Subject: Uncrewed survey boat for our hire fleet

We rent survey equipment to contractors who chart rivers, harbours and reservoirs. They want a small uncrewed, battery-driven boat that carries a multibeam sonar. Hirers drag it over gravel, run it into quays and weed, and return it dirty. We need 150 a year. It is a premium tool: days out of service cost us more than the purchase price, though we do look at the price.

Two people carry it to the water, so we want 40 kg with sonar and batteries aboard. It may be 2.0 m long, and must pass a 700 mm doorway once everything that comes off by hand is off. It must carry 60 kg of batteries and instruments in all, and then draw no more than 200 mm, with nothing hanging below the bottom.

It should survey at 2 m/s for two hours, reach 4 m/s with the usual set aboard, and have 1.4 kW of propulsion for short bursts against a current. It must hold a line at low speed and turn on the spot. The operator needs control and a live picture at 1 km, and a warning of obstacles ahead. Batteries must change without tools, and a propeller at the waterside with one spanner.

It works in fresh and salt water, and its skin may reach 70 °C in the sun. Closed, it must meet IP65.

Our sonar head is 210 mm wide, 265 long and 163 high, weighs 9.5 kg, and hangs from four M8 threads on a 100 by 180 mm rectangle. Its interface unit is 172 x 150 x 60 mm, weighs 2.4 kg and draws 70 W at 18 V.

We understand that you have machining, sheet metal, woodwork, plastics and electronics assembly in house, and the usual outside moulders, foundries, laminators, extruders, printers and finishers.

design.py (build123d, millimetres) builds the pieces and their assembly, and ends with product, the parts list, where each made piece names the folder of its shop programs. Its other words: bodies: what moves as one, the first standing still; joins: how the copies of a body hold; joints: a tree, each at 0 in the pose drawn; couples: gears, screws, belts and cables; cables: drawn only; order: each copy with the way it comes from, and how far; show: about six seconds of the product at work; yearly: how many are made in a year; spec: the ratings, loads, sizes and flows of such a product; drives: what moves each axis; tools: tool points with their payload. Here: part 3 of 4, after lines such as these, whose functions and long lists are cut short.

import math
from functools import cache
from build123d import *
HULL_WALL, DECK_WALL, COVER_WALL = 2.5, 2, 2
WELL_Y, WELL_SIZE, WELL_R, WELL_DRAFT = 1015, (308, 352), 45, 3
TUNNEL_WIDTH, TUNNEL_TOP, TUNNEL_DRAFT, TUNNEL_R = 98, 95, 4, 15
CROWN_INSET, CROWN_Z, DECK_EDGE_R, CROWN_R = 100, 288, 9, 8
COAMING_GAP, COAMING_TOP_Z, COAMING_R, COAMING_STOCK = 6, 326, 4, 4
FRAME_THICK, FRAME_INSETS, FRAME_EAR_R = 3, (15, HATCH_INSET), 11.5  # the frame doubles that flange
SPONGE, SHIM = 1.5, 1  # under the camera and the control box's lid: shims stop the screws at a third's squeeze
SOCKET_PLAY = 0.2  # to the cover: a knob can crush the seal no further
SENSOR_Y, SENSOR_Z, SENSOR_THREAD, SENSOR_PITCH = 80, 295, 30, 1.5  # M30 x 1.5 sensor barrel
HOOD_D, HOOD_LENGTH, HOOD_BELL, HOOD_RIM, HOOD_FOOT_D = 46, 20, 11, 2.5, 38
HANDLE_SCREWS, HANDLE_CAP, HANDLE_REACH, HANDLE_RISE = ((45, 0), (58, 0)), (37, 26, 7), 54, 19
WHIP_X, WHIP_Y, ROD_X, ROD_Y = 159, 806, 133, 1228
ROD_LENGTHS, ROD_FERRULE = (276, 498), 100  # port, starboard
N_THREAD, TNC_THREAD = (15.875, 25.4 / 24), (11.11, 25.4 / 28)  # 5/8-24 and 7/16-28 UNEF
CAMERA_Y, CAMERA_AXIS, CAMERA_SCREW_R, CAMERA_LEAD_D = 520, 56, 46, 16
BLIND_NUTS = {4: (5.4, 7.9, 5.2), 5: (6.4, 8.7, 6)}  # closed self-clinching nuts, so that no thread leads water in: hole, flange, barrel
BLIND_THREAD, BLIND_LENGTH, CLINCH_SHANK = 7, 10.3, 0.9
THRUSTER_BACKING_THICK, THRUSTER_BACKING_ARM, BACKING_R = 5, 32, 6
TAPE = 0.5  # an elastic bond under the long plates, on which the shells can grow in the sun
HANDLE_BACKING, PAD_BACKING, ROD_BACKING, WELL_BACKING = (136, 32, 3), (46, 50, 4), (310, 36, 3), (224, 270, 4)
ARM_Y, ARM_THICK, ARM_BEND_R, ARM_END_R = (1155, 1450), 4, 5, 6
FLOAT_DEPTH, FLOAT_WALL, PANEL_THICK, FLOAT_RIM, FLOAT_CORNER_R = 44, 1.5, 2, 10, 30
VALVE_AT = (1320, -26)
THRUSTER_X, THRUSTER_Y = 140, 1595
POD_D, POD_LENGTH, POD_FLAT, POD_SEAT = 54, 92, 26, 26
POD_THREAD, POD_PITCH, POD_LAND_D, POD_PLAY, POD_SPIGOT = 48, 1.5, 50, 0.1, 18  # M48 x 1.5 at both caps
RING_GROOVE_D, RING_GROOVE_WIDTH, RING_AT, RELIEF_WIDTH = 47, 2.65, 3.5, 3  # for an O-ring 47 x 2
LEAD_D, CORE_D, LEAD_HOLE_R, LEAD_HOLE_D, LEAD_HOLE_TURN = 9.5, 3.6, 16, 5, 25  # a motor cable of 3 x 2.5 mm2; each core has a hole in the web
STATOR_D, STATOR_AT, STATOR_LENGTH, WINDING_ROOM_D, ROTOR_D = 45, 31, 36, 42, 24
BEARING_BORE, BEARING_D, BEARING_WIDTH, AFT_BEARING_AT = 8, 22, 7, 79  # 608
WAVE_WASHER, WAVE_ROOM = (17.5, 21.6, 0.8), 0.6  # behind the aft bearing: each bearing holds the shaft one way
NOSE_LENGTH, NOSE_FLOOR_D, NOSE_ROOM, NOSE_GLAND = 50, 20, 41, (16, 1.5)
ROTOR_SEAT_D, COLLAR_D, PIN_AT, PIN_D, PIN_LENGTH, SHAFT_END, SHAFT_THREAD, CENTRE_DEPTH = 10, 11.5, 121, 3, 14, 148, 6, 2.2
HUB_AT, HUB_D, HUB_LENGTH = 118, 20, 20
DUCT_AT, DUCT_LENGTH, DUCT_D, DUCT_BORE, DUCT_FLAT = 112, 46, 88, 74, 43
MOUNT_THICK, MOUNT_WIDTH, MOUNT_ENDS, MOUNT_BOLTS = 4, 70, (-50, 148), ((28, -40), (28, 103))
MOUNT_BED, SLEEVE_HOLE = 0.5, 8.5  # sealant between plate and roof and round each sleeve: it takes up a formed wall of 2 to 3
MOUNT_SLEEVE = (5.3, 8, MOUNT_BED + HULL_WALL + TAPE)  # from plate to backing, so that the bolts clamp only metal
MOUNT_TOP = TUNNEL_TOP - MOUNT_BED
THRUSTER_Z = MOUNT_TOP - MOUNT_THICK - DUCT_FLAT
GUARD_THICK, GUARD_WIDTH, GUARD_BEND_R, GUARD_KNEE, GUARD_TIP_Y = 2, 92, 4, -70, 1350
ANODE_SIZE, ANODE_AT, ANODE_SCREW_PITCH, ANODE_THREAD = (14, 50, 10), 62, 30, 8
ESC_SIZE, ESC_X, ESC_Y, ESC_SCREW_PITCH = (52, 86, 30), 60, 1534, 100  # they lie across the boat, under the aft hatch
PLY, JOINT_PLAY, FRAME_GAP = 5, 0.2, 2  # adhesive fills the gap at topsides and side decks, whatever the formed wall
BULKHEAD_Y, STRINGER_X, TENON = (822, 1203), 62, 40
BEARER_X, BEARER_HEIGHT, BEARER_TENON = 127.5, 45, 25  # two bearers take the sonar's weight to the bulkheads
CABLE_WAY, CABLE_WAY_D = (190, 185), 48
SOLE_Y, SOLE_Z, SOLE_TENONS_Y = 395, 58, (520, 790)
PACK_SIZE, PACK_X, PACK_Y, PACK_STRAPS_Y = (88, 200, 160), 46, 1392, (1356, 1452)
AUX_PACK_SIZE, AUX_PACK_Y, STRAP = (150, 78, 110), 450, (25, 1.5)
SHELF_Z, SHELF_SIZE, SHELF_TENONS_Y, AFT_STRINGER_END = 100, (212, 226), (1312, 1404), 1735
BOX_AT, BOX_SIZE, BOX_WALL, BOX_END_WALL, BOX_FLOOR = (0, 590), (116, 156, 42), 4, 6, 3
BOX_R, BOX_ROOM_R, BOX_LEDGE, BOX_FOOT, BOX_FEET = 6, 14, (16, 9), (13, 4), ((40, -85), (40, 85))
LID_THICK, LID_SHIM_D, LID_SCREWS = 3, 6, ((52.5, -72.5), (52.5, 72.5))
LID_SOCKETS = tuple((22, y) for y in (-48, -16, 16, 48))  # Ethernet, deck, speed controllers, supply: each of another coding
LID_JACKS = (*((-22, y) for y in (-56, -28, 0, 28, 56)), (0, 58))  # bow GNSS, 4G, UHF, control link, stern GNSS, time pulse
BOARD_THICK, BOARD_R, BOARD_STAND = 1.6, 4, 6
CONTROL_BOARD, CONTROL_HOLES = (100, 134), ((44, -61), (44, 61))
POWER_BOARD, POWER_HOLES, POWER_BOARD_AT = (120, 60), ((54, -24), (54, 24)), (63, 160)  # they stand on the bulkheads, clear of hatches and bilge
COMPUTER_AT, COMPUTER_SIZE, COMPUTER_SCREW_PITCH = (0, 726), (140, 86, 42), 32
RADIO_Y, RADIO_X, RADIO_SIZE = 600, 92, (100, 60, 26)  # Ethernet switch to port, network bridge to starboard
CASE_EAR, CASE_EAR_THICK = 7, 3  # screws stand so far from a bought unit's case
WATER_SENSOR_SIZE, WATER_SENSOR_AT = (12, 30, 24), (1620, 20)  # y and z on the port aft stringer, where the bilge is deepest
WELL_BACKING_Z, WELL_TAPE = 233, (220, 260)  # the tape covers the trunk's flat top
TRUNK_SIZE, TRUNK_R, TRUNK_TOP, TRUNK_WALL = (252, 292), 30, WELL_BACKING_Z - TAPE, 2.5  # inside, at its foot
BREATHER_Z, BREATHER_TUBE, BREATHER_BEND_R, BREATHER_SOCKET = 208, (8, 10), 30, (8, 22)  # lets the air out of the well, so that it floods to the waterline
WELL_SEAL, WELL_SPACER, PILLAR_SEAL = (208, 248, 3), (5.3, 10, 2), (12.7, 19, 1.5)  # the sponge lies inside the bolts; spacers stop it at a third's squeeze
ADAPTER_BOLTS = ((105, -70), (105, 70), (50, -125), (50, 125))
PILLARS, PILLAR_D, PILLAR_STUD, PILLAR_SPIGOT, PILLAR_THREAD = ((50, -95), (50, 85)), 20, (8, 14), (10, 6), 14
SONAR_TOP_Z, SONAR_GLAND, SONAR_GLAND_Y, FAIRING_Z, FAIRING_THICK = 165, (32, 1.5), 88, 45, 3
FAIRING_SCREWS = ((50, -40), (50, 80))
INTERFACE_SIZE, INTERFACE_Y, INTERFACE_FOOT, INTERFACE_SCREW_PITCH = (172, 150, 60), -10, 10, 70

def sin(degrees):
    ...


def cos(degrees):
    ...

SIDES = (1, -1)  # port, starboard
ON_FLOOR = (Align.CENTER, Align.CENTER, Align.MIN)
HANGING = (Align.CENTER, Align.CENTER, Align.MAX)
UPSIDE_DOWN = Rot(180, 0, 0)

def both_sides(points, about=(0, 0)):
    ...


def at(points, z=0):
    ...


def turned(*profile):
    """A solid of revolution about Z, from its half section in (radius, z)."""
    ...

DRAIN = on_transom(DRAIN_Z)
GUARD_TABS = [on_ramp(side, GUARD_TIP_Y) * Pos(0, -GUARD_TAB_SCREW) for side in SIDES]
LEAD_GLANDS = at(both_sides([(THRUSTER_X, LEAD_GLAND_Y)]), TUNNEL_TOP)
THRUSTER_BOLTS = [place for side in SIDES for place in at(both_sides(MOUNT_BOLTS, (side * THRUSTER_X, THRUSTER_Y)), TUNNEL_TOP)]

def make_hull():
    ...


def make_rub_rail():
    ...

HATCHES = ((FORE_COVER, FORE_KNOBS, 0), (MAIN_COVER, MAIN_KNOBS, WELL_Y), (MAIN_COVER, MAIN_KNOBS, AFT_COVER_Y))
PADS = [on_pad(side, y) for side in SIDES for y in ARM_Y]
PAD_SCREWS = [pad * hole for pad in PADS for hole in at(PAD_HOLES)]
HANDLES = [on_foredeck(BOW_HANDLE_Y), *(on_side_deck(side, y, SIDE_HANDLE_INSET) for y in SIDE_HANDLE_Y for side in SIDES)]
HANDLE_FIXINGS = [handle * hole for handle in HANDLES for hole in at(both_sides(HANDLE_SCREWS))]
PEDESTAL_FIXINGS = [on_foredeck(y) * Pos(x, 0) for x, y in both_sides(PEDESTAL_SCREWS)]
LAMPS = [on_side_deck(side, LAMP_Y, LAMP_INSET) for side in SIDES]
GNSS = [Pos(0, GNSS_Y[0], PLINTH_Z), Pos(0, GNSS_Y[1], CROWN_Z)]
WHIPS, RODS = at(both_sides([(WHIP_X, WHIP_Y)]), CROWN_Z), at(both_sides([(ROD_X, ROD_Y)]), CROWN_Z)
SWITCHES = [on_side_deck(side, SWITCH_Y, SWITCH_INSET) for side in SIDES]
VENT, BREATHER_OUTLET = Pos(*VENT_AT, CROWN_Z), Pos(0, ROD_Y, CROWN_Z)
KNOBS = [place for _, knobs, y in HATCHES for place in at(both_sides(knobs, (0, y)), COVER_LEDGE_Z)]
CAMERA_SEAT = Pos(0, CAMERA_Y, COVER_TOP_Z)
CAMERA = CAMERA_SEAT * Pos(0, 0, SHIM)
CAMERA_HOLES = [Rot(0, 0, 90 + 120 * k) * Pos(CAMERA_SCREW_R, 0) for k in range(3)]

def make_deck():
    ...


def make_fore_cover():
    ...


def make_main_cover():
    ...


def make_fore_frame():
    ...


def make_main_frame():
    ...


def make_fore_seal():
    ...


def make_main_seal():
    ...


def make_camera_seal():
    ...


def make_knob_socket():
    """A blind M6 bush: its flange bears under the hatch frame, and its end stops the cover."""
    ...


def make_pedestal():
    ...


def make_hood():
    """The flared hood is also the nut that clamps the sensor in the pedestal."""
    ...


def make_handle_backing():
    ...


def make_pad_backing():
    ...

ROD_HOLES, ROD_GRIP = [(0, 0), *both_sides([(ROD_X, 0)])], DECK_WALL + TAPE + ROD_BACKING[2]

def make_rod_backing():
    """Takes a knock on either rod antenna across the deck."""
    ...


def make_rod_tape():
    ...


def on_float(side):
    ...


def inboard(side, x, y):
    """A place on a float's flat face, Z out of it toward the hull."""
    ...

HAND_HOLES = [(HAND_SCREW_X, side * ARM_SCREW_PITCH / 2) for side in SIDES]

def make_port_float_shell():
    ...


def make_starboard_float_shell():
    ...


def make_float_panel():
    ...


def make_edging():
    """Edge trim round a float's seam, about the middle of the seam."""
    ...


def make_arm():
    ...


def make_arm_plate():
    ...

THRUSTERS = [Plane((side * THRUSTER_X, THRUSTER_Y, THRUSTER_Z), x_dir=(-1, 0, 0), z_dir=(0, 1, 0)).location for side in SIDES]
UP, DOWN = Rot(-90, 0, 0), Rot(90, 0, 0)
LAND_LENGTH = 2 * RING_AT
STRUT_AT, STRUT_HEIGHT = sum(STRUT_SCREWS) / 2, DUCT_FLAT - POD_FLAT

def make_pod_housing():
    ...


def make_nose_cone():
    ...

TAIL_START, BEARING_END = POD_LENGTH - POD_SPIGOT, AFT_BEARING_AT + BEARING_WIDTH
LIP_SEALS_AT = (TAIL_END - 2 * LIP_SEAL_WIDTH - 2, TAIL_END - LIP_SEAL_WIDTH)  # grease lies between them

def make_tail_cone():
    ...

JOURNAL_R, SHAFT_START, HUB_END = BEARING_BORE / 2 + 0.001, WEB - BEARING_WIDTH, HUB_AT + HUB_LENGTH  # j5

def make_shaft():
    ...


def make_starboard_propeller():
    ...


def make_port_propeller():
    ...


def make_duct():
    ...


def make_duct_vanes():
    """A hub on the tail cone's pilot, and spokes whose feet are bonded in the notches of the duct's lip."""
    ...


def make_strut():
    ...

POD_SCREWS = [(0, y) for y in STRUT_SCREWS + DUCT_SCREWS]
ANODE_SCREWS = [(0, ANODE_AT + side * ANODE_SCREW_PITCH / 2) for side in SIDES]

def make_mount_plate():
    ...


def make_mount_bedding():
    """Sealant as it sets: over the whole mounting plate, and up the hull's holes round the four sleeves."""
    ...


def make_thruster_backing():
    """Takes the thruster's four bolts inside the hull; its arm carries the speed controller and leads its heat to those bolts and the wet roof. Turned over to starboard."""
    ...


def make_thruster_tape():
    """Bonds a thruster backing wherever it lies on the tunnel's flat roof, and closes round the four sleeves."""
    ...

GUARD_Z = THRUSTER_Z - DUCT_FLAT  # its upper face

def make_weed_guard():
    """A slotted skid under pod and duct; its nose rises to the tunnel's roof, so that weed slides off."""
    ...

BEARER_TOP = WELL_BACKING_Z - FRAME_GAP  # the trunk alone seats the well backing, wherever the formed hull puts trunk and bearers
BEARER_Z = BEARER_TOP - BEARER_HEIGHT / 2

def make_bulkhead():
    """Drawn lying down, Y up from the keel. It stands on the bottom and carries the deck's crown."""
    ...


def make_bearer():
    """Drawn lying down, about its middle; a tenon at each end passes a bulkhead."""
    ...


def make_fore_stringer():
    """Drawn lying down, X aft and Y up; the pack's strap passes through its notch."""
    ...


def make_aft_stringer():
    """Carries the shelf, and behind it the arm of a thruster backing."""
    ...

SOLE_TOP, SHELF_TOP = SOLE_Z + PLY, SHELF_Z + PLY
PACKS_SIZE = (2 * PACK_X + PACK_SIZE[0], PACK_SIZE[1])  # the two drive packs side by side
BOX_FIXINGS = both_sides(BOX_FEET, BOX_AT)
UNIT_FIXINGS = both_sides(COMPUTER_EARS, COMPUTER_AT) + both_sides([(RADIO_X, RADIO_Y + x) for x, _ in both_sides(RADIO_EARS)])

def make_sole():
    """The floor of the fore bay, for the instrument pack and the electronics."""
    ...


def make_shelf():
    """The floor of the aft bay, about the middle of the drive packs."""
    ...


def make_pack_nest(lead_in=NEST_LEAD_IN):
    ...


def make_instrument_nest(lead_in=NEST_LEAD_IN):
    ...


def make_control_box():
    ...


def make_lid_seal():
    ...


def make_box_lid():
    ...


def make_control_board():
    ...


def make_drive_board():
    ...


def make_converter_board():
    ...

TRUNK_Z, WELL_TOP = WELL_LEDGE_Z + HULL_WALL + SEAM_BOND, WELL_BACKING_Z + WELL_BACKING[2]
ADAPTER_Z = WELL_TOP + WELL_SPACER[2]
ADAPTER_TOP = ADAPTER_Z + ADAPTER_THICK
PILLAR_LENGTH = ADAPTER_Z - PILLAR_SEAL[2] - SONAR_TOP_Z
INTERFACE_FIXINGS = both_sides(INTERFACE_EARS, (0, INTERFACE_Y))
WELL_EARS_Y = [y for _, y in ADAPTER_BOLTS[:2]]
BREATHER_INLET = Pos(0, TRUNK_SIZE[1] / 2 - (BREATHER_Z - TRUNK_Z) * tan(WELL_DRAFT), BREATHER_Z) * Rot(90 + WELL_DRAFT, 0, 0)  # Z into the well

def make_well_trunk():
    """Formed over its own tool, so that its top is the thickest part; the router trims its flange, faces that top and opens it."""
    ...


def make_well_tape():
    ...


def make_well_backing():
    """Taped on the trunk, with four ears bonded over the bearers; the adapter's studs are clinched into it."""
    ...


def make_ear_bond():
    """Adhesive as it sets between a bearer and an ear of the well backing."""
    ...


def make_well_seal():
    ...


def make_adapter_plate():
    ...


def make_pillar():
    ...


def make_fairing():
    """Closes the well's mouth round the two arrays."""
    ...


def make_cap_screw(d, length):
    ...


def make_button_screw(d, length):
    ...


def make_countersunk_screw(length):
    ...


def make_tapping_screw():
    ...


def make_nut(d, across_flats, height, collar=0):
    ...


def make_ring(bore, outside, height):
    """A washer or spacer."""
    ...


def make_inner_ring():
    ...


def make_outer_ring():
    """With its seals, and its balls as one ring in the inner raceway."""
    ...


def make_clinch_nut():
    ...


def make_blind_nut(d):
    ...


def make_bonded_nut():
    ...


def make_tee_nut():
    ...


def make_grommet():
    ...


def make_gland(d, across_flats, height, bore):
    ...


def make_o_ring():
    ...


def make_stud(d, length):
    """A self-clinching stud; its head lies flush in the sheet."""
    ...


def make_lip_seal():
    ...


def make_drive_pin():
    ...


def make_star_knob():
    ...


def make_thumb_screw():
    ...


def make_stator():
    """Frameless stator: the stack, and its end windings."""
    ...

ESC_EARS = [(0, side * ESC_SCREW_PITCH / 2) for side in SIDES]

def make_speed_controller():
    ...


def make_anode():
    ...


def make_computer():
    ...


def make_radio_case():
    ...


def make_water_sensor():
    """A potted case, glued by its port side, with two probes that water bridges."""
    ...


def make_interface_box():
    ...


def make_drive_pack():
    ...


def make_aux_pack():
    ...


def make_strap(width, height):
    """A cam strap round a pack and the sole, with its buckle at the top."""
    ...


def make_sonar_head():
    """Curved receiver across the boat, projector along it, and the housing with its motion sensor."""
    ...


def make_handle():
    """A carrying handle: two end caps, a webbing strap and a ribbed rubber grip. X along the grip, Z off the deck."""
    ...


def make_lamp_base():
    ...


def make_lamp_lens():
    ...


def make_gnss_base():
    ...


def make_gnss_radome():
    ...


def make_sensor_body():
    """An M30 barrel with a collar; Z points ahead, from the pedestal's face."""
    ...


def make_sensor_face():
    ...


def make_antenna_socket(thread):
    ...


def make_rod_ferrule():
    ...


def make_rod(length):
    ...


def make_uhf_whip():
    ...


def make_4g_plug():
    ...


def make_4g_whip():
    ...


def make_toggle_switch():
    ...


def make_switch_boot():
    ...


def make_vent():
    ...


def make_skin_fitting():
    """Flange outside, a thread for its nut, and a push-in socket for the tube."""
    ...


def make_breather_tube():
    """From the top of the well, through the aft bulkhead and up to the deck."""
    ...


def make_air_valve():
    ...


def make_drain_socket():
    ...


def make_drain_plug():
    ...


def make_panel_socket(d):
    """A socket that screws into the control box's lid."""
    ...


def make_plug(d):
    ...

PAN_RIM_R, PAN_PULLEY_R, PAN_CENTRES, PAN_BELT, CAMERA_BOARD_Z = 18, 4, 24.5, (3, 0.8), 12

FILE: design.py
def make_camera_base():
    with BuildPart() as base:
        add(turned((CAMERA_LEAD_D / 2, 0), (60, 0), (65.5, 19.5), (63, 19.5), (58.5, 3), (CAMERA_LEAD_D / 2, 3)))
        with Locations(*CAMERA_HOLES):
            Cylinder(4.5, 10, align=ON_FLOOR)
            Cylinder(4 / 2, 8, align=ON_FLOOR, mode=Mode.SUBTRACT)
        with Locations(Pos(6, -62, 9) * DOWN):
            Cylinder(0.8, 10, mode=Mode.SUBTRACT)  # microphone
    return base.part


def make_camera_band():
    with BuildPart() as band:
        with BuildSketch(Plane.XZ):
            with BuildLine():
                RadiusArc((65, 19.5), (54, 37), -90)
                Polyline((54, 37), (51.5, 37), (62.5, 19.5), (65, 19.5))
            make_face()
        revolve(axis=Axis.Z)
    return band.part


def make_camera_bezel():
    return turned((54, 37), (47.5, 44), (42, 46), (39.5, 46), (39.5, 40.5), (47.5, 40.5), (51.5, 37))


def camera_cap(radius, wall, foot):
    with BuildPart() as cap:
        with BuildSketch(Plane.XZ):
            for r, mode in ((radius, Mode.ADD), (radius - wall, Mode.SUBTRACT)):
                with Locations((0, CAMERA_AXIS)):
                    Circle(r, mode=mode)
                    Rectangle(2 * r, CAMERA_AXIS, align=(Align.CENTER, Align.MAX), mode=mode)
            with Locations((0, foot)):
                Rectangle(radius, 3 * radius, align=(Align.MIN, Align.MIN), mode=Mode.INTERSECT)
        revolve(axis=Axis.Z)
    return cap.part


def make_camera_dome():
    return camera_cap(39.5, 2, 40.5)


def make_camera_liner():
    with BuildPart() as liner:
        add(camera_cap(34, 1.2, 44.5))
        with Locations((0, 8, 47.5)):
            Box(17, 50, 50, align=(Align.CENTER, Align.MAX, Align.MIN), mode=Mode.SUBTRACT)
    return liner.part


def make_camera_ring():
    """The fixed ring, with a race for the platform's rollers."""
    return turned((35, 3), (37.4, 3), (37.4, 44), (24, 44), (24, 42), (35, 42), (35, 36), (36, 36), (36, 31), (35, 31))


def make_camera_board():
    with BuildPart() as board:
        Cylinder(35, BOARD_THICK, align=ON_FLOOR)
        with Locations((0, 22, BOARD_THICK)):
            Box(16, 16, 2, align=ON_FLOOR)
    return board.part


def make_pan_platform():
    with BuildPart() as platform:
        add(turned((0, 36.1), (34, 36.1), (34, 38), (23.5, 38), (23.5, 44), (0, 44)))
        Box(26, 40, 100, mode=Mode.SUBTRACT)
        add(turned((PAN_RIM_R - 1.5, 24), (PAN_RIM_R, 24), (PAN_RIM_R, 30), (25.5, 32), (25.5, 36.1), (24, 36.1), (24, 33), (PAN_RIM_R - 1.5, 31)))  # the belt's rim
        with Locations((0, 0, 36.1)), PolarLocations(30.9, 3):
            Cylinder(1.5, 1, align=HANGING)
        with Locations((0, 0, 31.1)), PolarLocations(30.9, 3):
            Cylinder(5, 4.8, align=ON_FLOOR)  # rollers
        with Locations(*at(both_sides([(21.5, 0)]), 44)):
            Box(2, 12, 16, align=ON_FLOOR)  # yoke
        with Locations((0, 20, 44)):
            Box(8, 3, 4, align=(Align.CENTER, Align.MIN, Align.MIN))
        with Locations((0, 20, 46)):
            Box(4, 12.75, 3, align=(Align.CENTER, Align.MIN, Align.MIN))  # carries the liner
        with Locations(Pos(-21.5, 0, CAMERA_AXIS) * Rot(0, 90, 0)):
            Cylinder(1.6, 4, mode=Mode.SUBTRACT)
    return platform.part


def make_stepper():
    return make_ring(3.1, 19, 8)


def make_pan_pulley():
    return turned((0, -7), (1.5, -7), (1.5, 3), (PAN_PULLEY_R, 3), (PAN_PULLEY_R, 7), (0, 7))


def make_pan_belt():
    width, thick = PAN_BELT
    lean = math.degrees(math.asin((PAN_RIM_R - PAN_PULLEY_R) / PAN_CENTRES))
    with BuildPart() as belt:
        with BuildSketch():
            for grow, mode in ((thick, Mode.ADD), (0, Mode.SUBTRACT)):
                large, small, way = PAN_RIM_R + grow, PAN_PULLEY_R + grow, Vector(cos(lean), -sin(lean))
                with BuildLine():
                    run = Line(way * large, Vector(0, -PAN_CENTRES) + way * small)
                    RadiusArc(run @ 0, (0, large), -large)
                    RadiusArc(run @ 1, (0, -PAN_CENTRES - small), small)
                    mirror(about=Plane.YZ)
                make_face(mode=mode)
        extrude(amount=width, dir=(0, 0, 1))
    return belt.part


def make_lens_block():
    with BuildPart() as block:
        Box(24.6, 26, 22)
        with Locations(DOWN):
            Cylinder(7.5, 29, align=ON_FLOOR)
            with Locations((0, 0, 28)):
                Cylinder(5.5, 1, align=ON_FLOOR, mode=Mode.SUBTRACT)
        with Locations(Pos(-12.8, 0, 0) * Rot(0, 90, 0)):
            Cylinder(1.5, 32, align=ON_FLOOR)
    return block.part


# ================================================================ places
FLOATS = [on_float(side) for side in SIDES]
VALVES = [inboard(side, *VALVE_AT) for side in SIDES]
HAND_SCREWS = [pad * hole for pad in PADS for hole in at(HAND_HOLES)]
TUNNELS = at(both_sides([(THRUSTER_X, THRUSTER_Y)]))
POD_FIXINGS = [place * hole for place in TUNNELS for hole in at(POD_SCREWS[:2])]
DUCT_FIXINGS = [place * hole for place in TUNNELS for hole in at(POD_SCREWS[2:])]
ESC_Z = TUNNEL_TOP + HULL_WALL + TAPE + THRUSTER_BACKING_THICK
ESCS = [Pos(side * ESC_X, ESC_Y, ESC_Z) * Rot(0, 0, 90 * side) for side in SIDES]
THRUSTER_BACKINGS, THRUSTER_TAPES = ([place * Pos(0, 0, top - thick * (side > 0)) * Rot(0, 90 - 90 * side, 0) for side, place in zip(SIDES, TUNNELS)]
                                     for top, thick in ((ESC_Z, THRUSTER_BACKING_THICK), (ESC_Z - THRUSTER_BACKING_THICK, TAPE)))
WELL, SENSOR = Pos(0, WELL_Y), Pos(0, SENSOR_Y, SENSOR_Z) * DOWN
WELL_BOLTS = at(both_sides(ADAPTER_BOLTS, (0, WELL_Y)), WELL_BACKING_Z)
SKIN_FITTINGS = [WELL * BREATHER_INLET, BREATHER_OUTLET]
DRIVE_BOARDS = [Pos(side * POWER_BOARD_AT[0], BULKHEAD_Y[1] + PLY, POWER_BOARD_AT[1]) * UP * Rot(0, 0, 90 - 90 * side) for side in SIDES]
CONVERTER = Pos(POWER_BOARD_AT[0], BULKHEAD_Y[0], POWER_BOARD_AT[1]) * DOWN
BOARD_FIXINGS = [board * hole for board in (CONVERTER, *DRIVE_BOARDS) for hole in at(both_sides(POWER_HOLES))]
TEE_NUTS = [*at(BOX_FIXINGS + UNIT_FIXINGS, SOLE_TOP), *BOARD_FIXINGS]
RADIOS = [Pos(side * RADIO_X, RADIO_Y, SOLE_TOP) * Rot(0, 0, 90) for side in SIDES]
BOX = Pos(*BOX_AT, SOLE_TOP)
LID = BOX * Pos(0, 0, BOX_SIZE[2] + SHIM)
LID_TOP = LID * Pos(0, 0, LID_THICK)
ETHERNET_SEAT, DECK_SEAT, SIGNAL_SEAT, SUPPLY_SEAT = [LID_TOP * place for place in at(LID_SOCKETS)]
CONTROL_Z = SOLE_TOP + BOX_LEDGE[1]
TILT = CAMERA * Pos(0, 0, CAMERA_AXIS)
PAN_DRIVE = CAMERA * Pos(0, -PAN_CENTRES, CAMERA_BOARD_Z + BOARD_THICK)
PACKS = [place * Rot(0, 0, 180) for place in at(both_sides([(PACK_X, PACK_Y)]), SHELF_TOP)]
AUX_PACK = Pos(0, AUX_PACK_Y, SOLE_TOP)
WATER_SENSOR = Pos(STRINGER_X - PLY / 2, *WATER_SENSOR_AT)


def up(z):
    return Pos(0, 0, z)


def below(z):
    """Turned over, so far under a place."""
    return Pos(0, 0, -z) * UPSIDE_DOWN


if __name__ == "__main__":
    bulkhead, fore_stringer, aft_stringer, grommet, tee_nut = make_bulkhead(), make_fore_stringer(), make_aft_stringer(), make_grommet(), make_tee_nut()
    main_cover, main_frame, main_seal, knob_socket, star_knob = make_main_cover(), make_main_frame(), make_main_seal(), make_knob_socket(), make_star_knob()
    housing, nose, tail, shaft, duct, strut = make_pod_housing(), make_nose_cone(), make_tail_cone(), make_shaft(), make_duct(), make_strut()
    mount_plate, thruster_backing, guard, controller = make_mount_plate(), make_thruster_backing(), make_weed_guard(), make_speed_controller()
    stator, rotor, o_ring, lip_seal = make_stator(), make_ring(ROTOR_SEAT_D, ROTOR_D, STATOR_LENGTH), make_o_ring(), make_lip_seal()
    inner_ring, outer_ring = make_inner_ring(), make_outer_ring()

    wave_washer, drive_pin, vanes, anode, thruster_tape = make_ring(*WAVE_WASHER), make_drive_pin(), make_duct_vanes(), make_anode(), make_thruster_tape()
    mount_bedding, mount_sleeve, ear_bond = make_mount_bedding(), make_ring(*MOUNT_SLEEVE), make_ear_bond()
    bearer, drive_board, skin_fitting, switch, boot = make_bearer(), make_drive_board(), make_skin_fitting(), make_toggle_switch(), make_switch_boot()
    arm, arm_plate, pad_backing, float_panel, edging = make_arm(), make_arm_plate(), make_pad_backing(), make_float_panel(), make_edging()
    handle, handle_backing, pillar, radio_case, drive_pack = make_handle(), make_handle_backing(), make_pillar(), make_radio_case(), make_drive_pack()
    lamp_base, lamp_lens, gnss_base, gnss_radome, air_valve = make_lamp_base(), make_lamp_lens(), make_gnss_base(), make_gnss_radome(), make_air_valve()
    n_socket, tnc_socket, ferrule, stepper = make_antenna_socket(N_THREAD), make_antenna_socket(TNC_THREAD), make_rod_ferrule(), make_stepper()
    lid_socket, lid_jack, socket_plug, jack_plug = make_panel_socket(12), make_panel_socket(TNC_THREAD[0]), make_plug(12), make_plug(TNC_THREAD[0])
    pack_strap, gland, stud = make_strap(PACKS_SIZE[0], PACK_SIZE[2]), make_gland(16, 19, 25, LEAD_D + 0.5), make_stud(5, 18)
    button = {size: make_button_screw(*size) for size in ((3, 6), (3, 10), (4, 8), (4, 10), (4, 12), (4, 14), (4, 25), (5, 12), (5, 18))}
    cap = {size: make_cap_screw(*size) for size in ((4, 16), (6, 16))}
    sunk = {length: make_countersunk_screw(length) for length in (10, 30)}
    tapping_screw, thumb_screw, clinch_nut = make_tapping_screw(), make_thumb_screw(), make_clinch_nut()
    nut_16, nut_12, nut_10, n_nut, tnc_nut = make_nut(16, 24, 8), make_nut(12, 18, 6), make_nut(10, 16, 5), make_nut(N_THREAD[0], 19, 4), make_nut(TNC_THREAD[0], 14, 3)
    lock_nut_5, lock_nut_6, bonded_nut, blind_nut = make_nut(5, 8, 4.7, 1.5), make_nut(6, 10, 5.2, 1.8), make_bonded_nut(), {d: make_blind_nut(d) for d in BLIND_NUTS}
    lid_shim, camera_shim, well_spacer, pillar_seal = make_ring(3, LID_SHIM_D, SHIM), make_ring(4, 8, SHIM), make_ring(*WELL_SPACER), make_ring(*PILLAR_SEAL)
    washer_4, washer_6, washer_16, wide_washer, spacer = make_ring(4.3, 9, 0.8), make_ring(6.4, 12, 1.6), make_ring(17, 30, 3), make_ring(6.4, 17, 3), make_ring(4.3, 8, BOARD_STAND)

    assembly = Compound(children=[
        Location() * make_hull(),  # Hull-1
        Location() * make_deck(),  # Deck-1
        Location() * make_rub_rail(),  # Rub rail-1
        *[Pos(0, y + PLY) * DOWN * bulkhead for y in BULKHEAD_Y],  # Bulkhead
        *[Pos(x, y + PLY, z) * DOWN * grommet for y in BULKHEAD_Y for x, z in both_sides([CABLE_WAY])],  # Grommet
        *[Pos(side * STRINGER_X - PLY / 2, 0) * Plane.YZ.location * fore_stringer for side in SIDES],  # Fore stringer
        *[Pos(side * STRINGER_X - PLY / 2, 0) * Plane.YZ.location * aft_stringer for side in SIDES],  # Aft stringer
        *[Pos(side * BEARER_X - PLY / 2, WELL_Y, BEARER_Z) * Plane.YZ.location * bearer for side in SIDES],  # Bearer
        up(SOLE_Z) * make_sole(),  # Sole-1
        AUX_PACK * make_instrument_nest(),  # Instrument nest-1
        Pos(0, PACK_Y, SHELF_Z) * make_shelf(),  # Shelf-1
        Pos(0, PACK_Y, SHELF_TOP) * make_pack_nest(),  # Pack nest-1
        *[place * up(-PLY) * tee_nut for place in TEE_NUTS],  # Tee nut
        DRAIN * make_drain_socket(),  # Drain socket-1
        DRAIN * make_drain_plug(),  # Drain plug-1
        DRAIN * below(HULL_WALL) * nut_16,  # Drain nut-1

        *[place * housing for place in THRUSTERS],  # Pod housing
        *[place * nose for place in THRUSTERS],  # Nose cone
        *[place * tail for place in THRUSTERS],  # Tail cone
        *[place * up(z - RING_AT) * o_ring for place in THRUSTERS for z in (0, POD_LENGTH)],  # Cap ring
        *[place * up(STATOR_AT) * stator for place in THRUSTERS],  # Stator
        *[place * up(STATOR_AT) * rotor for place in THRUSTERS],  # Rotor
        *[place * shaft for place in THRUSTERS],  # Shaft
        *[place * up(z) * inner_ring for place in THRUSTERS for z in (SHAFT_START, AFT_BEARING_AT)],  # Bearing inner ring
        *[place * up(z) * outer_ring for place in THRUSTERS for z in (SHAFT_START, AFT_BEARING_AT)],  # Bearing outer ring
        *[place * up(BEARING_END) * wave_washer for place in THRUSTERS],  # Wave washer
        *[place * up(z) * lip_seal for place in THRUSTERS for z in LIP_SEALS_AT],  # Lip seal
        *[place * up(PIN_AT) * UP * up(-PIN_LENGTH / 2) * drive_pin for place in THRUSTERS],  # Drive pin
        THRUSTERS[0] * up(HUB_AT + HUB_LENGTH / 2) * make_port_propeller(),  # Port propeller-1
        THRUSTERS[1] * up(HUB_AT + HUB_LENGTH / 2) * make_starboard_propeller(),  # Starboard propeller-1
        *[place * up(HUB_END) * washer_6 for place in THRUSTERS],  # Propeller washer
        *[place * up(HUB_END + 1.6) * lock_nut_6 for place in THRUSTERS],  # Propeller nut
        *[place * below(NOSE_LENGTH) * gland for place in THRUSTERS],  # Nose gland
        *[place * duct for place in THRUSTERS],  # Duct
        *[place * up(DUCT_AT) * vanes for place in THRUSTERS],  # Duct vanes
        *[place * Pos(0, STRUT_AT, z) * strut for place in TUNNELS for z in (THRUSTER_Z + POD_FLAT, GUARD_Z)],  # Strut
        *[place * up(MOUNT_TOP - MOUNT_THICK) * mount_plate for place in TUNNELS],  # Mount plate
        *[place * up(MOUNT_TOP) * sunk[30] for place in POD_FIXINGS],  # Pod screw
        *[place * up(MOUNT_TOP) * sunk[10] for place in DUCT_FIXINGS],  # Duct screw
        *[place * up(MOUNT_TOP) * mount_bedding for place in TUNNELS],  # Mount bedding
        *[place * up(-MOUNT_BED) * mount_sleeve for place in THRUSTER_BOLTS],  # Thruster sleeve
        *[place * below(MOUNT_BED + MOUNT_THICK) * button[5, 18] for place in THRUSTER_BOLTS],  # Thruster bolt
        *[place * thruster_tape for place in THRUSTER_TAPES],  # Thruster tape
        *[place * thruster_backing for place in THRUSTER_BACKINGS],  # Thruster backing
        *[place * up(ESC_Z - TUNNEL_TOP) * blind_nut[5] for place in THRUSTER_BOLTS],  # Thruster nut
        *[place * up(GUARD_Z) * guard for place in TUNNELS],  # Weed guard
        *[place * up(GUARD_Z) * below(GUARD_THICK) * button[4, 25] for place in POD_FIXINGS],  # Guard long screw
        *[place * up(GUARD_Z) * below(GUARD_THICK) * button[4, 8] for place in DUCT_FIXINGS],  # Guard short screw
        *[place * up(GUARD_Z) * anode for place in TUNNELS],  # Anode
        *[place * hole * below(GUARD_THICK) * button[4, 8] for place in TUNNELS for hole in at(ANODE_SCREWS, GUARD_Z)],  # Anode screw
        *[place * below(GUARD_THICK) * button[4, 10] for place in GUARD_TABS],  # Tab screw
        *[place * up(HULL_WALL) * bonded_nut for place in GUARD_TABS],  # Tab nut
        *[place * up(HULL_WALL) * gland for place in LEAD_GLANDS],  # Hull gland
        *[place * below(0) * nut_16 for place in LEAD_GLANDS],  # Gland nut
        *[place * controller for place in ESCS],  # Speed controller
        *[place * hole * washer_4 for place in ESCS for hole in at(ESC_EARS, CASE_EAR_THICK)],  # Controller washer
        *[place * hole * button[4, 8] for place in ESCS for hole in at(ESC_EARS, CASE_EAR_THICK + 0.8)],  # Controller screw

        BOX * make_control_box(),  # Control box-1
        BOX * up(BOX_LEDGE[1]) * make_control_board(),  # Control board-1
        *[place * button[3, 6] for place in at(both_sides(CONTROL_HOLES, BOX_AT), CONTROL_Z + BOARD_THICK)],  # Control board screw
        BOX * up(BOX_SIZE[2]) * make_lid_seal(),  # Lid seal-1
        *[BOX * place * lid_shim for place in at(both_sides(LID_SCREWS), BOX_SIZE[2])],  # Lid shim
        LID * make_box_lid(),  # Box lid-1
        *[LID_TOP * place * button[3, 10] for place in at(both_sides(LID_SCREWS))],  # Lid screw
        ETHERNET_SEAT * lid_socket,  # Ethernet socket-1
        ETHERNET_SEAT * socket_plug,  # Ethernet plug-1
        DECK_SEAT * lid_socket,  # Deck socket-1
        DECK_SEAT * socket_plug,  # Deck plug-1
        SIGNAL_SEAT * lid_socket,  # Lid socket-1
        SIGNAL_SEAT * socket_plug,  # Signal plug-1
        SUPPLY_SEAT * lid_socket,  # Supply socket-1
        SUPPLY_SEAT * socket_plug,  # Supply plug-1
        *[LID_TOP * place * lid_jack for place in at(LID_JACKS)],  # Lid jack
        *[LID_TOP * place * jack_plug for place in at(LID_JACKS)],  # Coax plug
        *[place * button[4, 10] for place in at(BOX_FIXINGS, SOLE_TOP + BOX_FOOT[1])],  # Box screw
        *[place * up(BOARD_STAND) * drive_board for place in DRIVE_BOARDS],  # Drive board
        CONVERTER * up(BOARD_STAND) * make_converter_board(),  # Converter board-1
        *[place * spacer for place in BOARD_FIXINGS],  # Board spacer
        *[place * up(BOARD_STAND + BOARD_THICK) * button[4, 12] for place in BOARD_FIXINGS],  # Board screw
        Pos(*COMPUTER_AT, SOLE_TOP) * make_computer(),  # Logging computer-1
        RADIOS[0] * radio_case,  # Ethernet switch-1
        RADIOS[1] * radio_case,  # Network bridge-1
        *[place * button[4, 8] for place in at(UNIT_FIXINGS, SOLE_TOP + CASE_EAR_THICK)],  # Unit screw
        WATER_SENSOR * make_water_sensor(),  # Water sensor-1
        *[place * drive_pack for place in PACKS],  # Drive pack
        AUX_PACK * make_aux_pack(),  # Instrument pack-1
        *[Pos(0, y, SHELF_TOP) * pack_strap for y in PACK_STRAPS_Y],  # Long strap
        AUX_PACK * make_strap(AUX_PACK_SIZE[0], AUX_PACK_SIZE[2]),  # Short strap-1

        WELL * make_well_trunk(),  # Well trunk-1
        *[place * skin_fitting for place in SKIN_FITTINGS],  # Breather fitting
        *[place * below(wall) * nut_16 for place, wall in zip(SKIN_FITTINGS, (TRUNK_WALL, ROD_GRIP))],  # Breather nut
        Location() * make_breather_tube(),  # Breather tube-1
        WELL * up(TRUNK_TOP) * make_well_tape(),  # Well tape-1
        WELL * up(WELL_BACKING_Z) * make_well_backing(),  # Well backing-1
        *[WELL * Pos(side * BEARER_X, y, BEARER_TOP) * ear_bond for side in SIDES for y in WELL_EARS_Y],  # Ear bond
        *[place * stud for place in WELL_BOLTS],  # Adapter bolt
        WELL * up(WELL_TOP) * make_well_seal(),  # Well seal-1
        *[place * up(WELL_TOP - WELL_BACKING_Z) * well_spacer for place in WELL_BOLTS],  # Adapter spacer
        WELL * up(ADAPTER_Z) * make_adapter_plate(),  # Adapter plate-1
        *[place * up(ADAPTER_TOP - WELL_BACKING_Z) * lock_nut_5 for place in WELL_BOLTS],  # Adapter nut
        WELL * make_sonar_head(),  # Sonar head-1
        *[WELL * place * pillar for place in at(both_sides(PILLARS), SONAR_TOP_Z)],  # Pillar
        *[WELL * place * pillar_seal for place in at(both_sides(PILLARS), SONAR_TOP_Z + PILLAR_LENGTH)],  # Pillar seal
        *[WELL * place * wide_washer for place in at(both_sides(PILLARS), ADAPTER_TOP)],  # Pillar washer
        *[WELL * place * cap[6, 16] for place in at(both_sides(PILLARS), ADAPTER_TOP + 3)],  # Pillar screw
        WELL * up(FAIRING_Z) * make_fairing(),  # Fairing-1
        *[WELL * place * below(0) * button[5, 12] for place in at(both_sides(FAIRING_SCREWS), FAIRING_Z)],  # Fairing screw
        WELL * Pos(0, SONAR_GLAND_Y, ADAPTER_TOP) * make_gland(SONAR_GLAND[0], 36, 32, 8.5),  # Sonar gland-1
        WELL * Pos(0, INTERFACE_Y, ADAPTER_TOP) * make_interface_box(),  # Sonar interface-1
        *[WELL * place * button[4, 8] for place in at(INTERFACE_FIXINGS, ADAPTER_TOP + CASE_EAR_THICK)],  # Interface screw

        up(COAMING_TOP_Z) * make_fore_frame(),  # Fore frame-1
        *[Pos(0, y, COAMING_TOP_Z) * main_frame for _, _, y in HATCHES[1:]],  # Main frame
        up(COAMING_TOP_Z + FRAME_THICK) * make_fore_seal(),  # Fore seal-1
        *[Pos(0, y, COAMING_TOP_Z + FRAME_THICK) * main_seal for _, _, y in HATCHES[1:]],  # Main seal
        *[place * up(-COVER_WALL - SOCKET_PLAY) * knob_socket for place in KNOBS],  # Knob socket
        Location() * make_fore_cover(),  # Fore cover-1
        *[Pos(0, y) * main_cover for _, _, y in HATCHES[1:]],  # Main cover
        *[place * star_knob for place in KNOBS],  # Star knob

        Location() * make_pedestal(),  # Pedestal-1
        SENSOR * make_sensor_body(),  # Bow sensor-1
        SENSOR * make_sensor_face(),  # Sensor face-1
        SENSOR * make_hood(),  # Hood-1
        *[place * below(DECK_WALL) * tapping_screw for place in PEDESTAL_FIXINGS],  # Pedestal screw
        *[place * handle for place in HANDLES],  # Handle
        *[place * up(-DECK_WALL - HANDLE_BACKING[2]) * handle_backing for place in HANDLES],  # Handle backing
        *[place * below(DECK_WALL + HANDLE_BACKING[2]) * blind_nut[4] for place in HANDLE_FIXINGS],  # Handle nut
        *[place * up(HANDLE_CAP[2]) * cap[4, 16] for place in HANDLE_FIXINGS],  # Handle screw
        *[place * lamp_base for place in LAMPS],  # Lamp
        *[place * lamp_lens for place in LAMPS],  # Lamp lens
        *[place * gnss_base for place in GNSS],  # GNSS antenna
        *[place * gnss_radome for place in GNSS],  # GNSS radome
        *[place * below(DECK_WALL) * washer_16 for place in LAMPS + GNSS],  # Deck washer
        *[place * below(DECK_WALL + 3) * nut_16 for place in LAMPS + GNSS],  # Deck nut
        *[place * n_socket for place in RODS],  # Rod socket
        Pos(0, ROD_Y, CROWN_Z - DECK_WALL - TAPE) * make_rod_tape(),  # Rod tape-1
        Pos(0, ROD_Y, CROWN_Z - ROD_GRIP) * make_rod_backing(),  # Rod backing-1
        *[place * below(ROD_GRIP) * n_nut for place in RODS],  # Rod socket nut
        RODS[0] * ferrule,  # Short rod ferrule-1
        RODS[0] * make_rod(ROD_LENGTHS[0]),  # Short rod antenna-1
        RODS[1] * ferrule,  # Long rod ferrule-1
        RODS[1] * make_rod(ROD_LENGTHS[1]),  # Long rod antenna-1
        *[place * tnc_socket for place in WHIPS],  # Whip socket
        *[place * below(DECK_WALL) * tnc_nut for place in WHIPS],  # Whip socket nut
        WHIPS[0] * make_4g_plug(),  # Cellular whip plug-1
        WHIPS[0] * make_4g_whip(),  # Cellular whip-1
        WHIPS[1] * make_uhf_whip(),  # UHF whip-1
        SWITCHES[0] * switch,  # Stop switch-1
        SWITCHES[1] * switch,  # Main switch-1
        *[place * boot for place in SWITCHES],  # Switch boot
        VENT * make_vent(),  # Vent-1
        VENT * below(DECK_WALL) * nut_12,  # Vent nut-1

        CAMERA * make_camera_base(),  # Camera base-1
        CAMERA * make_camera_band(),  # Camera band-1
        CAMERA * make_camera_bezel(),  # Camera bezel-1
        CAMERA * make_camera_dome(),  # Camera dome-1
        CAMERA * make_camera_ring(),  # Camera ring-1
        CAMERA * up(CAMERA_BOARD_Z) * make_camera_board(),  # Camera board-1
        CAMERA * make_pan_platform(),  # Pan platform-1
        CAMERA * make_camera_liner(),  # Camera liner-1
        PAN_DRIVE * stepper,  # Pan motor-1
        PAN_DRIVE * up(8) * make_pan_pulley(),  # Pan pulley-1
        CAMERA * up(25) * make_pan_belt(),  # Pan belt-1
        TILT * Rot(0, 90, 0) * up(12.5) * stepper,  # Tilt motor-1
        TILT * make_lens_block(),  # Lens block-1
        CAMERA_SEAT * make_camera_seal(),  # Camera seal-1
        *[CAMERA_SEAT * place * camera_shim for place in CAMERA_HOLES],  # Camera shim
        *[CAMERA_SEAT * place * below(COVER_WALL) * washer_4 for place in CAMERA_HOLES],  # Camera washer
        *[CAMERA_SEAT * place * below(COVER_WALL + 0.8) * button[4, 10] for place in CAMERA_HOLES],  # Camera screw

        *[place * arm_plate for place in PADS],  # Arm plate
        *[place * up(-DECK_WALL - PAD_BACKING[2]) * pad_backing for place in PADS],  # Pad backing
        *[place * below(DECK_WALL + PAD_BACKING[2]) * blind_nut[4] for place in PAD_SCREWS],  # Pad nut
        *[place * up(ARM_THICK) * button[4, 14] for place in PAD_SCREWS],  # Pad screw
        *[place * below(0) * clinch_nut for place in HAND_SCREWS],  # Clinch nut
        *[place * up(ARM_THICK) * arm for place in PADS],  # Arm
        *[place * up(2 * ARM_THICK) * thumb_screw for place in HAND_SCREWS],  # Hand screw
        *[place * up((side - 1) * PANEL_THICK / 2) * float_panel for side, place in zip(SIDES, FLOATS)],  # Float panel
        FLOATS[0] * make_port_float_shell(),  # Port float shell-1
        FLOATS[1] * make_starboard_float_shell(),  # Starboard float shell-1
        *[place * up(side * (PANEL_THICK + FLOAT_WALL) / 2) * edging for side, place in zip(SIDES, FLOATS)],  # Float edging
        *[place * air_valve for place in VALVES],  # Air valve
        *[place * below(PANEL_THICK) * nut_10 for place in VALVES],  # Valve nut
    ])


# ================================================================ the product
YELLOW, ANODISED, STAINLESS = "#ffa800 plastic", "clear anodised aluminium", "stainless steel"
FORWARD, AFT, ABOVE, BELOW = [0, -1, 0], [0, 1, 0], [0, 0, 1], [0, 0, -1]


def made(folder, material, finish, **more):
    return {"folder": folder, "material": material, "finish": finish, **more}


def bought(name, finish, material, grams=None, **more):
    return {"bought": name, "finish": finish, "material": material, **({"grams": grams} if grams else {}), **more}


def standard(name):
    return bought(name, STAINLESS, "stainless steel 316")


def thread(male, size, start, end, place=Location()):
    ends = [list((place * up(z)).position) for z in (start, end)]
    return {"male": male, "d": size[0], "pitch": size[1], "from": ends[0], "to": ends[1]}


def names(piece, first, last=None):
    return [f"{piece}-{k}" for k in (range(first, last + 1) if last else range(1, first + 1))]


def way(place, x, y, z):
    return list((place * Pos(x, y, z)).position - place.position)


def put(copies, direction=None, travel=40, **more):
    return {"put": [copies] if isinstance(copies, str) else copies, **({"from": direction, "travel": travel} if direction else {}), **more}


def put_at(piece, places, z, travel=30, first=1):
    """One step for each copy, along the Z of its place."""
    return [put(f"{piece}-{first + k}", way(place, 0, 0, z), travel) for k, place in enumerate(places)]


MOTOR = "frameless brushless motor 45 x 36, 32 V 700 W 7000 rpm"
DOME = "dome camera with pan and tilt stepper motors, IP66, 12 V 9 W, Ethernet"
CAP_THREAD = (POD_THREAD, POD_PITCH)
CAMERA_PARTS = ["Camera base-1", "Camera band-1", "Camera bezel-1", "Camera dome-1", "Camera ring-1", "Camera board-1", "Pan platform-1", "Camera liner-1",
                "Pan motor-1", "Pan pulley-1", "Pan belt-1", "Tilt motor-1", "Lens block-1"]
PROPELLERS, FLOAT_SHELLS = (["Port " + piece + "-1", "Starboard " + piece + "-1"] for piece in ("propeller", "float shell"))
FRAMES, SEALS = ["Fore frame-1", *names("Main frame", 2)], ["Fore seal-1", *names("Main seal", 2)]
BEDDED = {"Pedestal": 1, "Vent": 1, "Switch boot": 2, "Lamp": 2, "GNSS antenna": 2, "Rod socket": 2, "Whip socket": 2, "Handle": len(HANDLES), "Arm plate": 4}
BACKINGS = (("Thruster nut", "Thruster backing", 2, 4), ("Adapter bolt", "Well backing", 1, 8), ("Handle nut", "Handle backing", len(HANDLES), 4), ("Pad nut", "Pad backing", 4, 4))
# Socket, plug and coding of each M12 connector in the lid: no plug enters another's socket. Their keyed inserts are left undrawn
LID_CONNECTORS = (
    ("Ethernet socket", "Ethernet plug", "D-coded, 4 pins"),  # 1 TX+, 2 RX+, 3 TX-, 4 RX-
    ("Deck socket", "Deck plug", "A-coded, 8 pins"),  # 1 +12 V, 2 ground, 3 and 4 bow sensor, 5 and 6 lamps, 7 water sensor, 8 free
    ("Lid socket", "Signal plug", "B-coded, 5 pins"),  # speed controllers: 1 port pulse, 2 both grounds, 3 starboard pulse, 4 and 5 the drive packs' voltages
    ("Supply socket", "Supply plug", "T-coded, 4 pins"),  # 1 +12 V, 2 the instrument pack's voltage, 3 ground, 4 free
)
LID_SOCKET_COPIES, LID_PLUG_COPIES = ([f"{connector[k]}-1" for connector in LID_CONNECTORS] for k in (0, 1))
TEE_HOSTS = ["Sole-1"] * len(BOX_FIXINGS + UNIT_FIXINGS) + ["Bulkhead-1"] * 4 + ["Bulkhead-2"] * 8

PIECES = {
    "Hull": made("hull", "ASA", YELLOW),
    "Deck": made("deck", "ASA", YELLOW),
    "Well trunk": made("well_trunk", "ASA", YELLOW),
    "Fore cover": made("fore_cover", "ASA", YELLOW),
    "Main cover": made("main_cover", "ASA", YELLOW),
    "Port float shell": made("port_float_shell", "ASA", YELLOW),
    "Starboard float shell": made("starboard_float_shell", "ASA", YELLOW),
    "Float panel": made("float_panel", "ASA", YELLOW),
    "Fore frame": made("fore_frame", "ASA", YELLOW),
    "Main frame": made("main_frame", "ASA", YELLOW),
    "Fairing": made("fairing", "ASA", YELLOW),
    "Pedestal": made("pedestal", "ASA", "#ffa800 paint"),
    # The foam of the seals is closed-cell EPDM sponge.
    "Fore seal": made("fore_seal", "foam", "black foam"),
    "Main seal": made("main_seal", "foam", "black foam"),
    "Well seal": made("well_seal", "foam", "black foam"),
    "Lid seal": made("lid_seal", "foam", "black foam"),
    "Camera seal": made("camera_seal", "foam", "black foam"),
    # The tapes are closed-cell acrylic foam, adhesive on both faces.
    "Thruster tape": made("thruster_tape", "foam", "grey foam"),
    "Well tape": made("well_tape", "foam", "grey foam"),
    "Rod tape": made("rod_tape", "foam", "grey foam"),
    "Bulkhead": made("bulkhead", "plywood", "plywood"),
    "Fore stringer": made("fore_stringer", "plywood", "plywood"),
    "Aft stringer": made("aft_stringer", "plywood", "plywood"),
    "Sole": made("sole", "plywood", "plywood"),
    "Pack nest": made("pack_nest", "plywood", "plywood"),
    "Shelf": made("shelf", "plywood", "plywood"),
    "Instrument nest": made("instrument_nest", "plywood", "plywood"),
    "Bearer": made("bearer", "plywood", "plywood"),
    "Pod housing": made("pod_housing", "aluminium 6061-T6", ANODISED, threads=[thread(True, CAP_THREAD, -LAND_LENGTH - RELIEF_WIDTH, -POD_SPIGOT),
                                                                               thread(False, CAP_THREAD, POD_LENGTH - LAND_LENGTH - 1.5, TAIL_START - 0.5)]),
    "Nose cone": made("nose_cone", "aluminium 6061-T6", ANODISED, threads=[thread(False, CAP_THREAD, -LAND_LENGTH - 1.5, -POD_SPIGOT - 0.5)]),
    "Tail cone": made("tail_cone", "aluminium 6061-T6", ANODISED, threads=[thread(True, CAP_THREAD, POD_LENGTH - LAND_LENGTH - RELIEF_WIDTH, TAIL_START)]),
    "Shaft": made("shaft", "stainless steel 316", STAINLESS),
    "Port propeller": made("port_propeller", "stainless steel 316", STAINLESS),
    "Starboard propeller": made("starboard_propeller", "stainless steel 316", STAINLESS),
    "Duct": made("duct", "aluminium 6061-T6", ANODISED),
    "Duct vanes": made("duct_vanes", "aluminium 6061-T6", ANODISED),
    "Strut": made("strut", "aluminium 6061-T6", ANODISED),
    "Mount plate": made("mount_plate", "aluminium 6061-T6", ANODISED),
    "Thruster backing": made("thruster_backing", "aluminium 6061-T6", ANODISED),
    "Weed guard": made("weed_guard", "titanium grade 2", "titanium"),
    "Control box": made("control_box", "aluminium 6061-T6", "black anodised aluminium"),
    "Box lid": made("box_lid", "aluminium 6061-T6", "black anodised aluminium"),
    "Control board": made("control_board", "FR4", "green"),
    "Drive board": made("drive_board", "FR4", "green"),
    "Converter board": made("converter_board", "FR4", "green"),
    "Well backing": made("well_backing", "aluminium 6061-T6", ANODISED),
    "Adapter plate": made("adapter_plate", "aluminium 6061-T6", ANODISED),
    "Pillar": made("pillar", "aluminium 6061-T6", ANODISED),
    "Knob socket": made("knob_socket", "brass C360", "nickel"),
    "Hood": made("hood", "aluminium 6061-T6", "#8c8c92 paint"),
    "Handle backing": made("handle_backing", "aluminium 6061-T6", ANODISED),
    "Rod backing": made("rod_backing", "aluminium 6061-T6", ANODISED),
    "Arm": made("arm", "aluminium 5052-H32", "#ffa800 paint"),

    "Arm plate": made("arm_plate", "aluminium 6061-T6", "#ffa800 paint"),
    "Pad backing": made("pad_backing", "aluminium 6061-T6", ANODISED),

    "Rub rail": bought("U edge trim 15 x 14 for edges of 4 to 7, cut to length and joined", "#3a3a3e rubber", "rubber EPDM"),
    "Float edging": bought("U edge trim 9 x 8, cut to length and joined", "#3a3a3e rubber", "rubber EPDM"),
    "Grommet": bought("rubber grommet 44 x 48 x 5", "black rubber", "rubber EPDM"),
    "Mount bedding": bought("polyurethane marine sealant for use under water, from a cartridge", "black rubber", "TPU"),
    "Ear bond": bought("gap-filling two-part methacrylate adhesive resin, from a cartridge", "#e8e4d0 plastic", "resin"),
    "Stator": bought(MOTOR, "copper", "copper", 290),
    "Rotor": bought(MOTOR, "nickel", "steel C45", 100),
    "Bearing inner ring": bought("BEARING 608-2RS", "steel", "bearing steel 100Cr6"),
    "Bearing outer ring": bought("BEARING 608-2RS", "steel", "bearing steel 100Cr6"),
    "Wave washer": bought("wave spring washer for a 608 bearing, 17.5 x 21.6, free height 1.5", STAINLESS, "stainless spring steel 301", flexible=True),
    "Anode": bought("zinc bar anode 50 x 14 x 10 with two M4 inserts", "zinc", "zinc", threads=[thread(False, (4, 0.7), 0, ANODE_THREAD, p) for p in at(ANODE_SCREWS)]),
    "Lip seal": bought("radial lip seal 8 x 16 x 5", "black rubber", "rubber NBR"),
    "Cap ring": bought("ORING 47x2", "black rubber", "rubber NBR"),
    "Speed controller": bought("reversible sensorless brushless speed controller for 9S packs, potted, 38 V 60 A, with current limit", "#30343a paint", "aluminium 6061-T6", 190),
    "Logging computer": bought("fanless computer 18 V 15 W", "#50545a paint", "aluminium 6061-T6", 800),
    "Ethernet switch": bought("Ethernet switch, 5 ports, 12 V 3 W", "#23508c paint", "steel DC01", 200),
    "Network bridge": bought("5 GHz network bridge 12 V 6 W", "light grey paint", "aluminium 6061-T6", 180),
    "Drive pack": bought("lithium battery pack 9S 32.6 V 24.5 Ah with fuse, protection board and thermistor", "#22262c plastic", "ABS", 4400),
    "Instrument pack": bought("lithium battery pack 5S 18 V 15 Ah with fuse, protection board and thermistor", "#22262c plastic", "ABS", 1600),
    "Long strap": bought("cam strap 25 x 900", "#b02018 fabric", "fabric", 45, flexible=True),
    "Short strap": bought("cam strap 25 x 700", "#b02018 fabric", "fabric", 40, flexible=True),
    "Sonar head": bought("multibeam sonar head 400 kHz with motion sensor", "#1c1c1e plastic", "aluminium 6061-T6", 9500, threads=[
        *(thread(False, (8, 1.25), 0, -PILLAR_STUD[1] - 2, p) for p in at(both_sides(PILLARS), SONAR_TOP_Z)),
        *(thread(False, (5, 0.8), 0, 12, p) for p in at(both_sides(FAIRING_SCREWS), FAIRING_Z + FAIRING_THICK))]),
    "Sonar interface": bought("sonar interface unit 18 V 70 W", "#2a2e34 paint", "aluminium 6061-T6", 2400),
    "Bow sensor": bought("M30 obstacle sensor 12 V 2 W", "black plastic", "PBT-GF30", 70, threads=[thread(True, (SENSOR_THREAD, SENSOR_PITCH), 0, HOOD_LENGTH - HOOD_BELL)]),
    "Sensor face": bought("M30 obstacle sensor 12 V 2 W", STAINLESS, "stainless steel 316", 15),
    "Water sensor": bought("potted bilge water sensor with two probes, 12 V, switched output", "black plastic", "PA6", 15),
    "Handle": bought("webbing carrying handle with rubber grip and end caps", "#1e1e20 plastic", "PA6", 70),
    "Lamp": bought("two-colour LED status lamp M16, 12 V 1 W", "chrome", "brass C360", 25, threads=[thread(True, (16, 1.5), 0, -14)]),
    "Lamp lens": bought("two-colour LED status lamp M16, 12 V 1 W", "clear", "PC", 4),
    "GNSS antenna": bought("GNSS antenna with M16 stud", "aluminium", "aluminium 6061-T6", 80, threads=[thread(True, (16, 1.5), 0, -14)]),
    "GNSS radome": bought("GNSS antenna with M16 stud", "white plastic", "ASA", 60),
    "Rod socket": bought("N bulkhead socket", "nickel", "brass C360", 40, threads=[thread(True, N_THREAD, 0, -14), thread(True, N_THREAD, 7, 17)]),
    "Rod socket nut": bought("panel nut 5/8-24", "nickel", "brass C360", threads=[thread(False, N_THREAD, 0, 4)]),
    "Whip socket": bought("TNC bulkhead socket", "nickel", "brass C360", 25, threads=[thread(True, TNC_THREAD, 0, -14), thread(True, TNC_THREAD, 7, 17)]),
    "Whip socket nut": bought("panel nut 7/16-28", "nickel", "brass C360", threads=[thread(False, TNC_THREAD, 0, 3)]),
    "Short rod ferrule": bought("2.4 GHz glass-fibre rod antenna, N plug", "aluminium", "aluminium 6061-T6", 45, threads=[thread(False, N_THREAD, 9, 17)]),
    "Short rod antenna": bought("2.4 GHz glass-fibre rod antenna, N plug", "#77757e paint", "PA6-GF30", 35),
    "Long rod ferrule": bought("5 GHz glass-fibre rod antenna, N plug", "aluminium", "aluminium 6061-T6", 45, threads=[thread(False, N_THREAD, 9, 17)]),
    "Long rod antenna": bought("5 GHz glass-fibre rod antenna, N plug", "#77757e paint", "PA6-GF30", 75),
    "Cellular whip plug": bought("4G whip antenna, TNC plug", "nickel", "brass C360", 10, threads=[thread(False, TNC_THREAD, 9, 17)]),
    "Cellular whip": bought("4G whip antenna, TNC plug", "black plastic", "ABS", 18),
    "UHF whip": bought("UHF whip antenna 410 to 470 MHz, TNC plug", "black plastic", "ABS", 35, threads=[thread(False, TNC_THREAD, 9, 17)]),
    "Stop switch": bought("double-pole toggle switch 48 V 5 A, M12 bush", "black plastic", "PA6-GF30", 25, threads=[thread(True, (12, 0.75), 0, 7)]),
    "Main switch": bought("toggle switch 24 V 15 A, M12 bush", "black plastic", "PA6-GF30", 25, threads=[thread(True, (12, 0.75), 0, 7)]),
    "Switch boot": bought("sealing boot nut M12 x 0.75", "black plastic", "brass C360", 5, threads=[thread(False, (12, 0.75), 0, 8)]),
    "Vent": bought("membrane vent M12", "black plastic", "PA6", threads=[thread(True, (12, 1.5), 0, -10)]),
    "Breather fitting": bought("push-in skin fitting M16 for 10 mm tube", "black plastic", "PA6", threads=[thread(True, (16, 1.5), 0, -BREATHER_SOCKET[1])]),
    "Breather tube": bought("polyurethane tube 10 x 8", "#2060b0 rubber", "TPU"),
    "Sonar gland": bought("cable gland M32 with a split insert for 8 mm cable", "black plastic", "PA6", 25, threads=[thread(True, SONAR_GLAND, 0, -8)]),
    "Air valve": bought("air valve M10 x 1", "brass", "brass C360", 25, threads=[thread(True, (10, 1), 0, -8)]),
    "Drain socket": bought("drain socket M16", "black plastic", "PA6", threads=[thread(True, (16, 1.5), 0, -13), thread(False, (10, 1.5), 3, -13)]),
    "Drain plug": bought("drain plug M10 with seal", "black plastic", "PA6", threads=[thread(True, (10, 1.5), 3, -7)]),
    **{socket: bought(f"M12 circular panel socket, {coding}", "nickel", "brass C360", 10, threads=[thread(True, (12, 1), 0, -6), thread(True, (12, 1), 3, 12)])
       for socket, _, coding in LID_CONNECTORS},
    **{plug: bought(f"M12 circular plug, {coding}", "black plastic", "PA6", 10, threads=[thread(False, (12, 1), 4, 12)]) for _, plug, coding in LID_CONNECTORS},
    "Lid jack": bought("TNC panel jack", "nickel", "brass C360", 10, threads=[thread(True, TNC_THREAD, 0, -6), thread(True, TNC_THREAD, 3, 12)]),
    "Coax plug": bought("TNC plug", "nickel", "brass C360", 12, threads=[thread(False, TNC_THREAD, 4, 12)]),
    "Camera base": bought(DOME, "white plastic", "aluminium A380", 190, threads=[thread(False, (4, 0.7), 0, 8, p) for p in CAMERA_HOLES]),
    "Camera band": bought(DOME, "#18181c plastic", "PC", 35),
    "Camera bezel": bought(DOME, "white plastic", "PC", 15),
    "Camera dome": bought(DOME, "clear", "PC", 32),
    "Camera ring": bought(DOME, "grey plastic", "acetal (POM)", 38),
    "Camera board": bought(DOME, "green plastic", "FR4", 40),
    "Pan platform": bought(DOME, "dark grey plastic", "PC", 18),
    "Camera liner": bought(DOME, "#202026 plastic", "ABS", 12),
    "Pan motor": bought(DOME, "steel", "steel DC01", 14),
    "Pan pulley": bought(DOME, "brass", "brass C360", 2),
    "Pan belt": bought(DOME, "black rubber", "rubber CR", 1),
    "Tilt motor": bought(DOME, "steel", "steel DC01", 14),
    "Lens block": bought(DOME, "black plastic", "PC", 40),

    "Star knob": bought("star knob 34, M6 x 10 stud", "chrome", "stainless steel 316", 30, threads=[thread(True, (6, 1), 0, -10)]),
    "Hand screw": bought("knurled thumb screw M5 x 10 with locking patch", STAINLESS, "stainless steel 316", threads=[thread(True, (5, 0.8), 0, -10)]),
    "Tee nut": bought("pronged tee nut M4", STAINLESS, "stainless steel 316", threads=[thread(False, (4, 0.7), -1, PLY - 0.5)]),
    "Tab nut": bought("closed bonding nut M4 on a 38 mm flange", STAINLESS, "stainless steel 316", threads=[thread(False, (4, 0.7), 0, BLIND_THREAD)]),
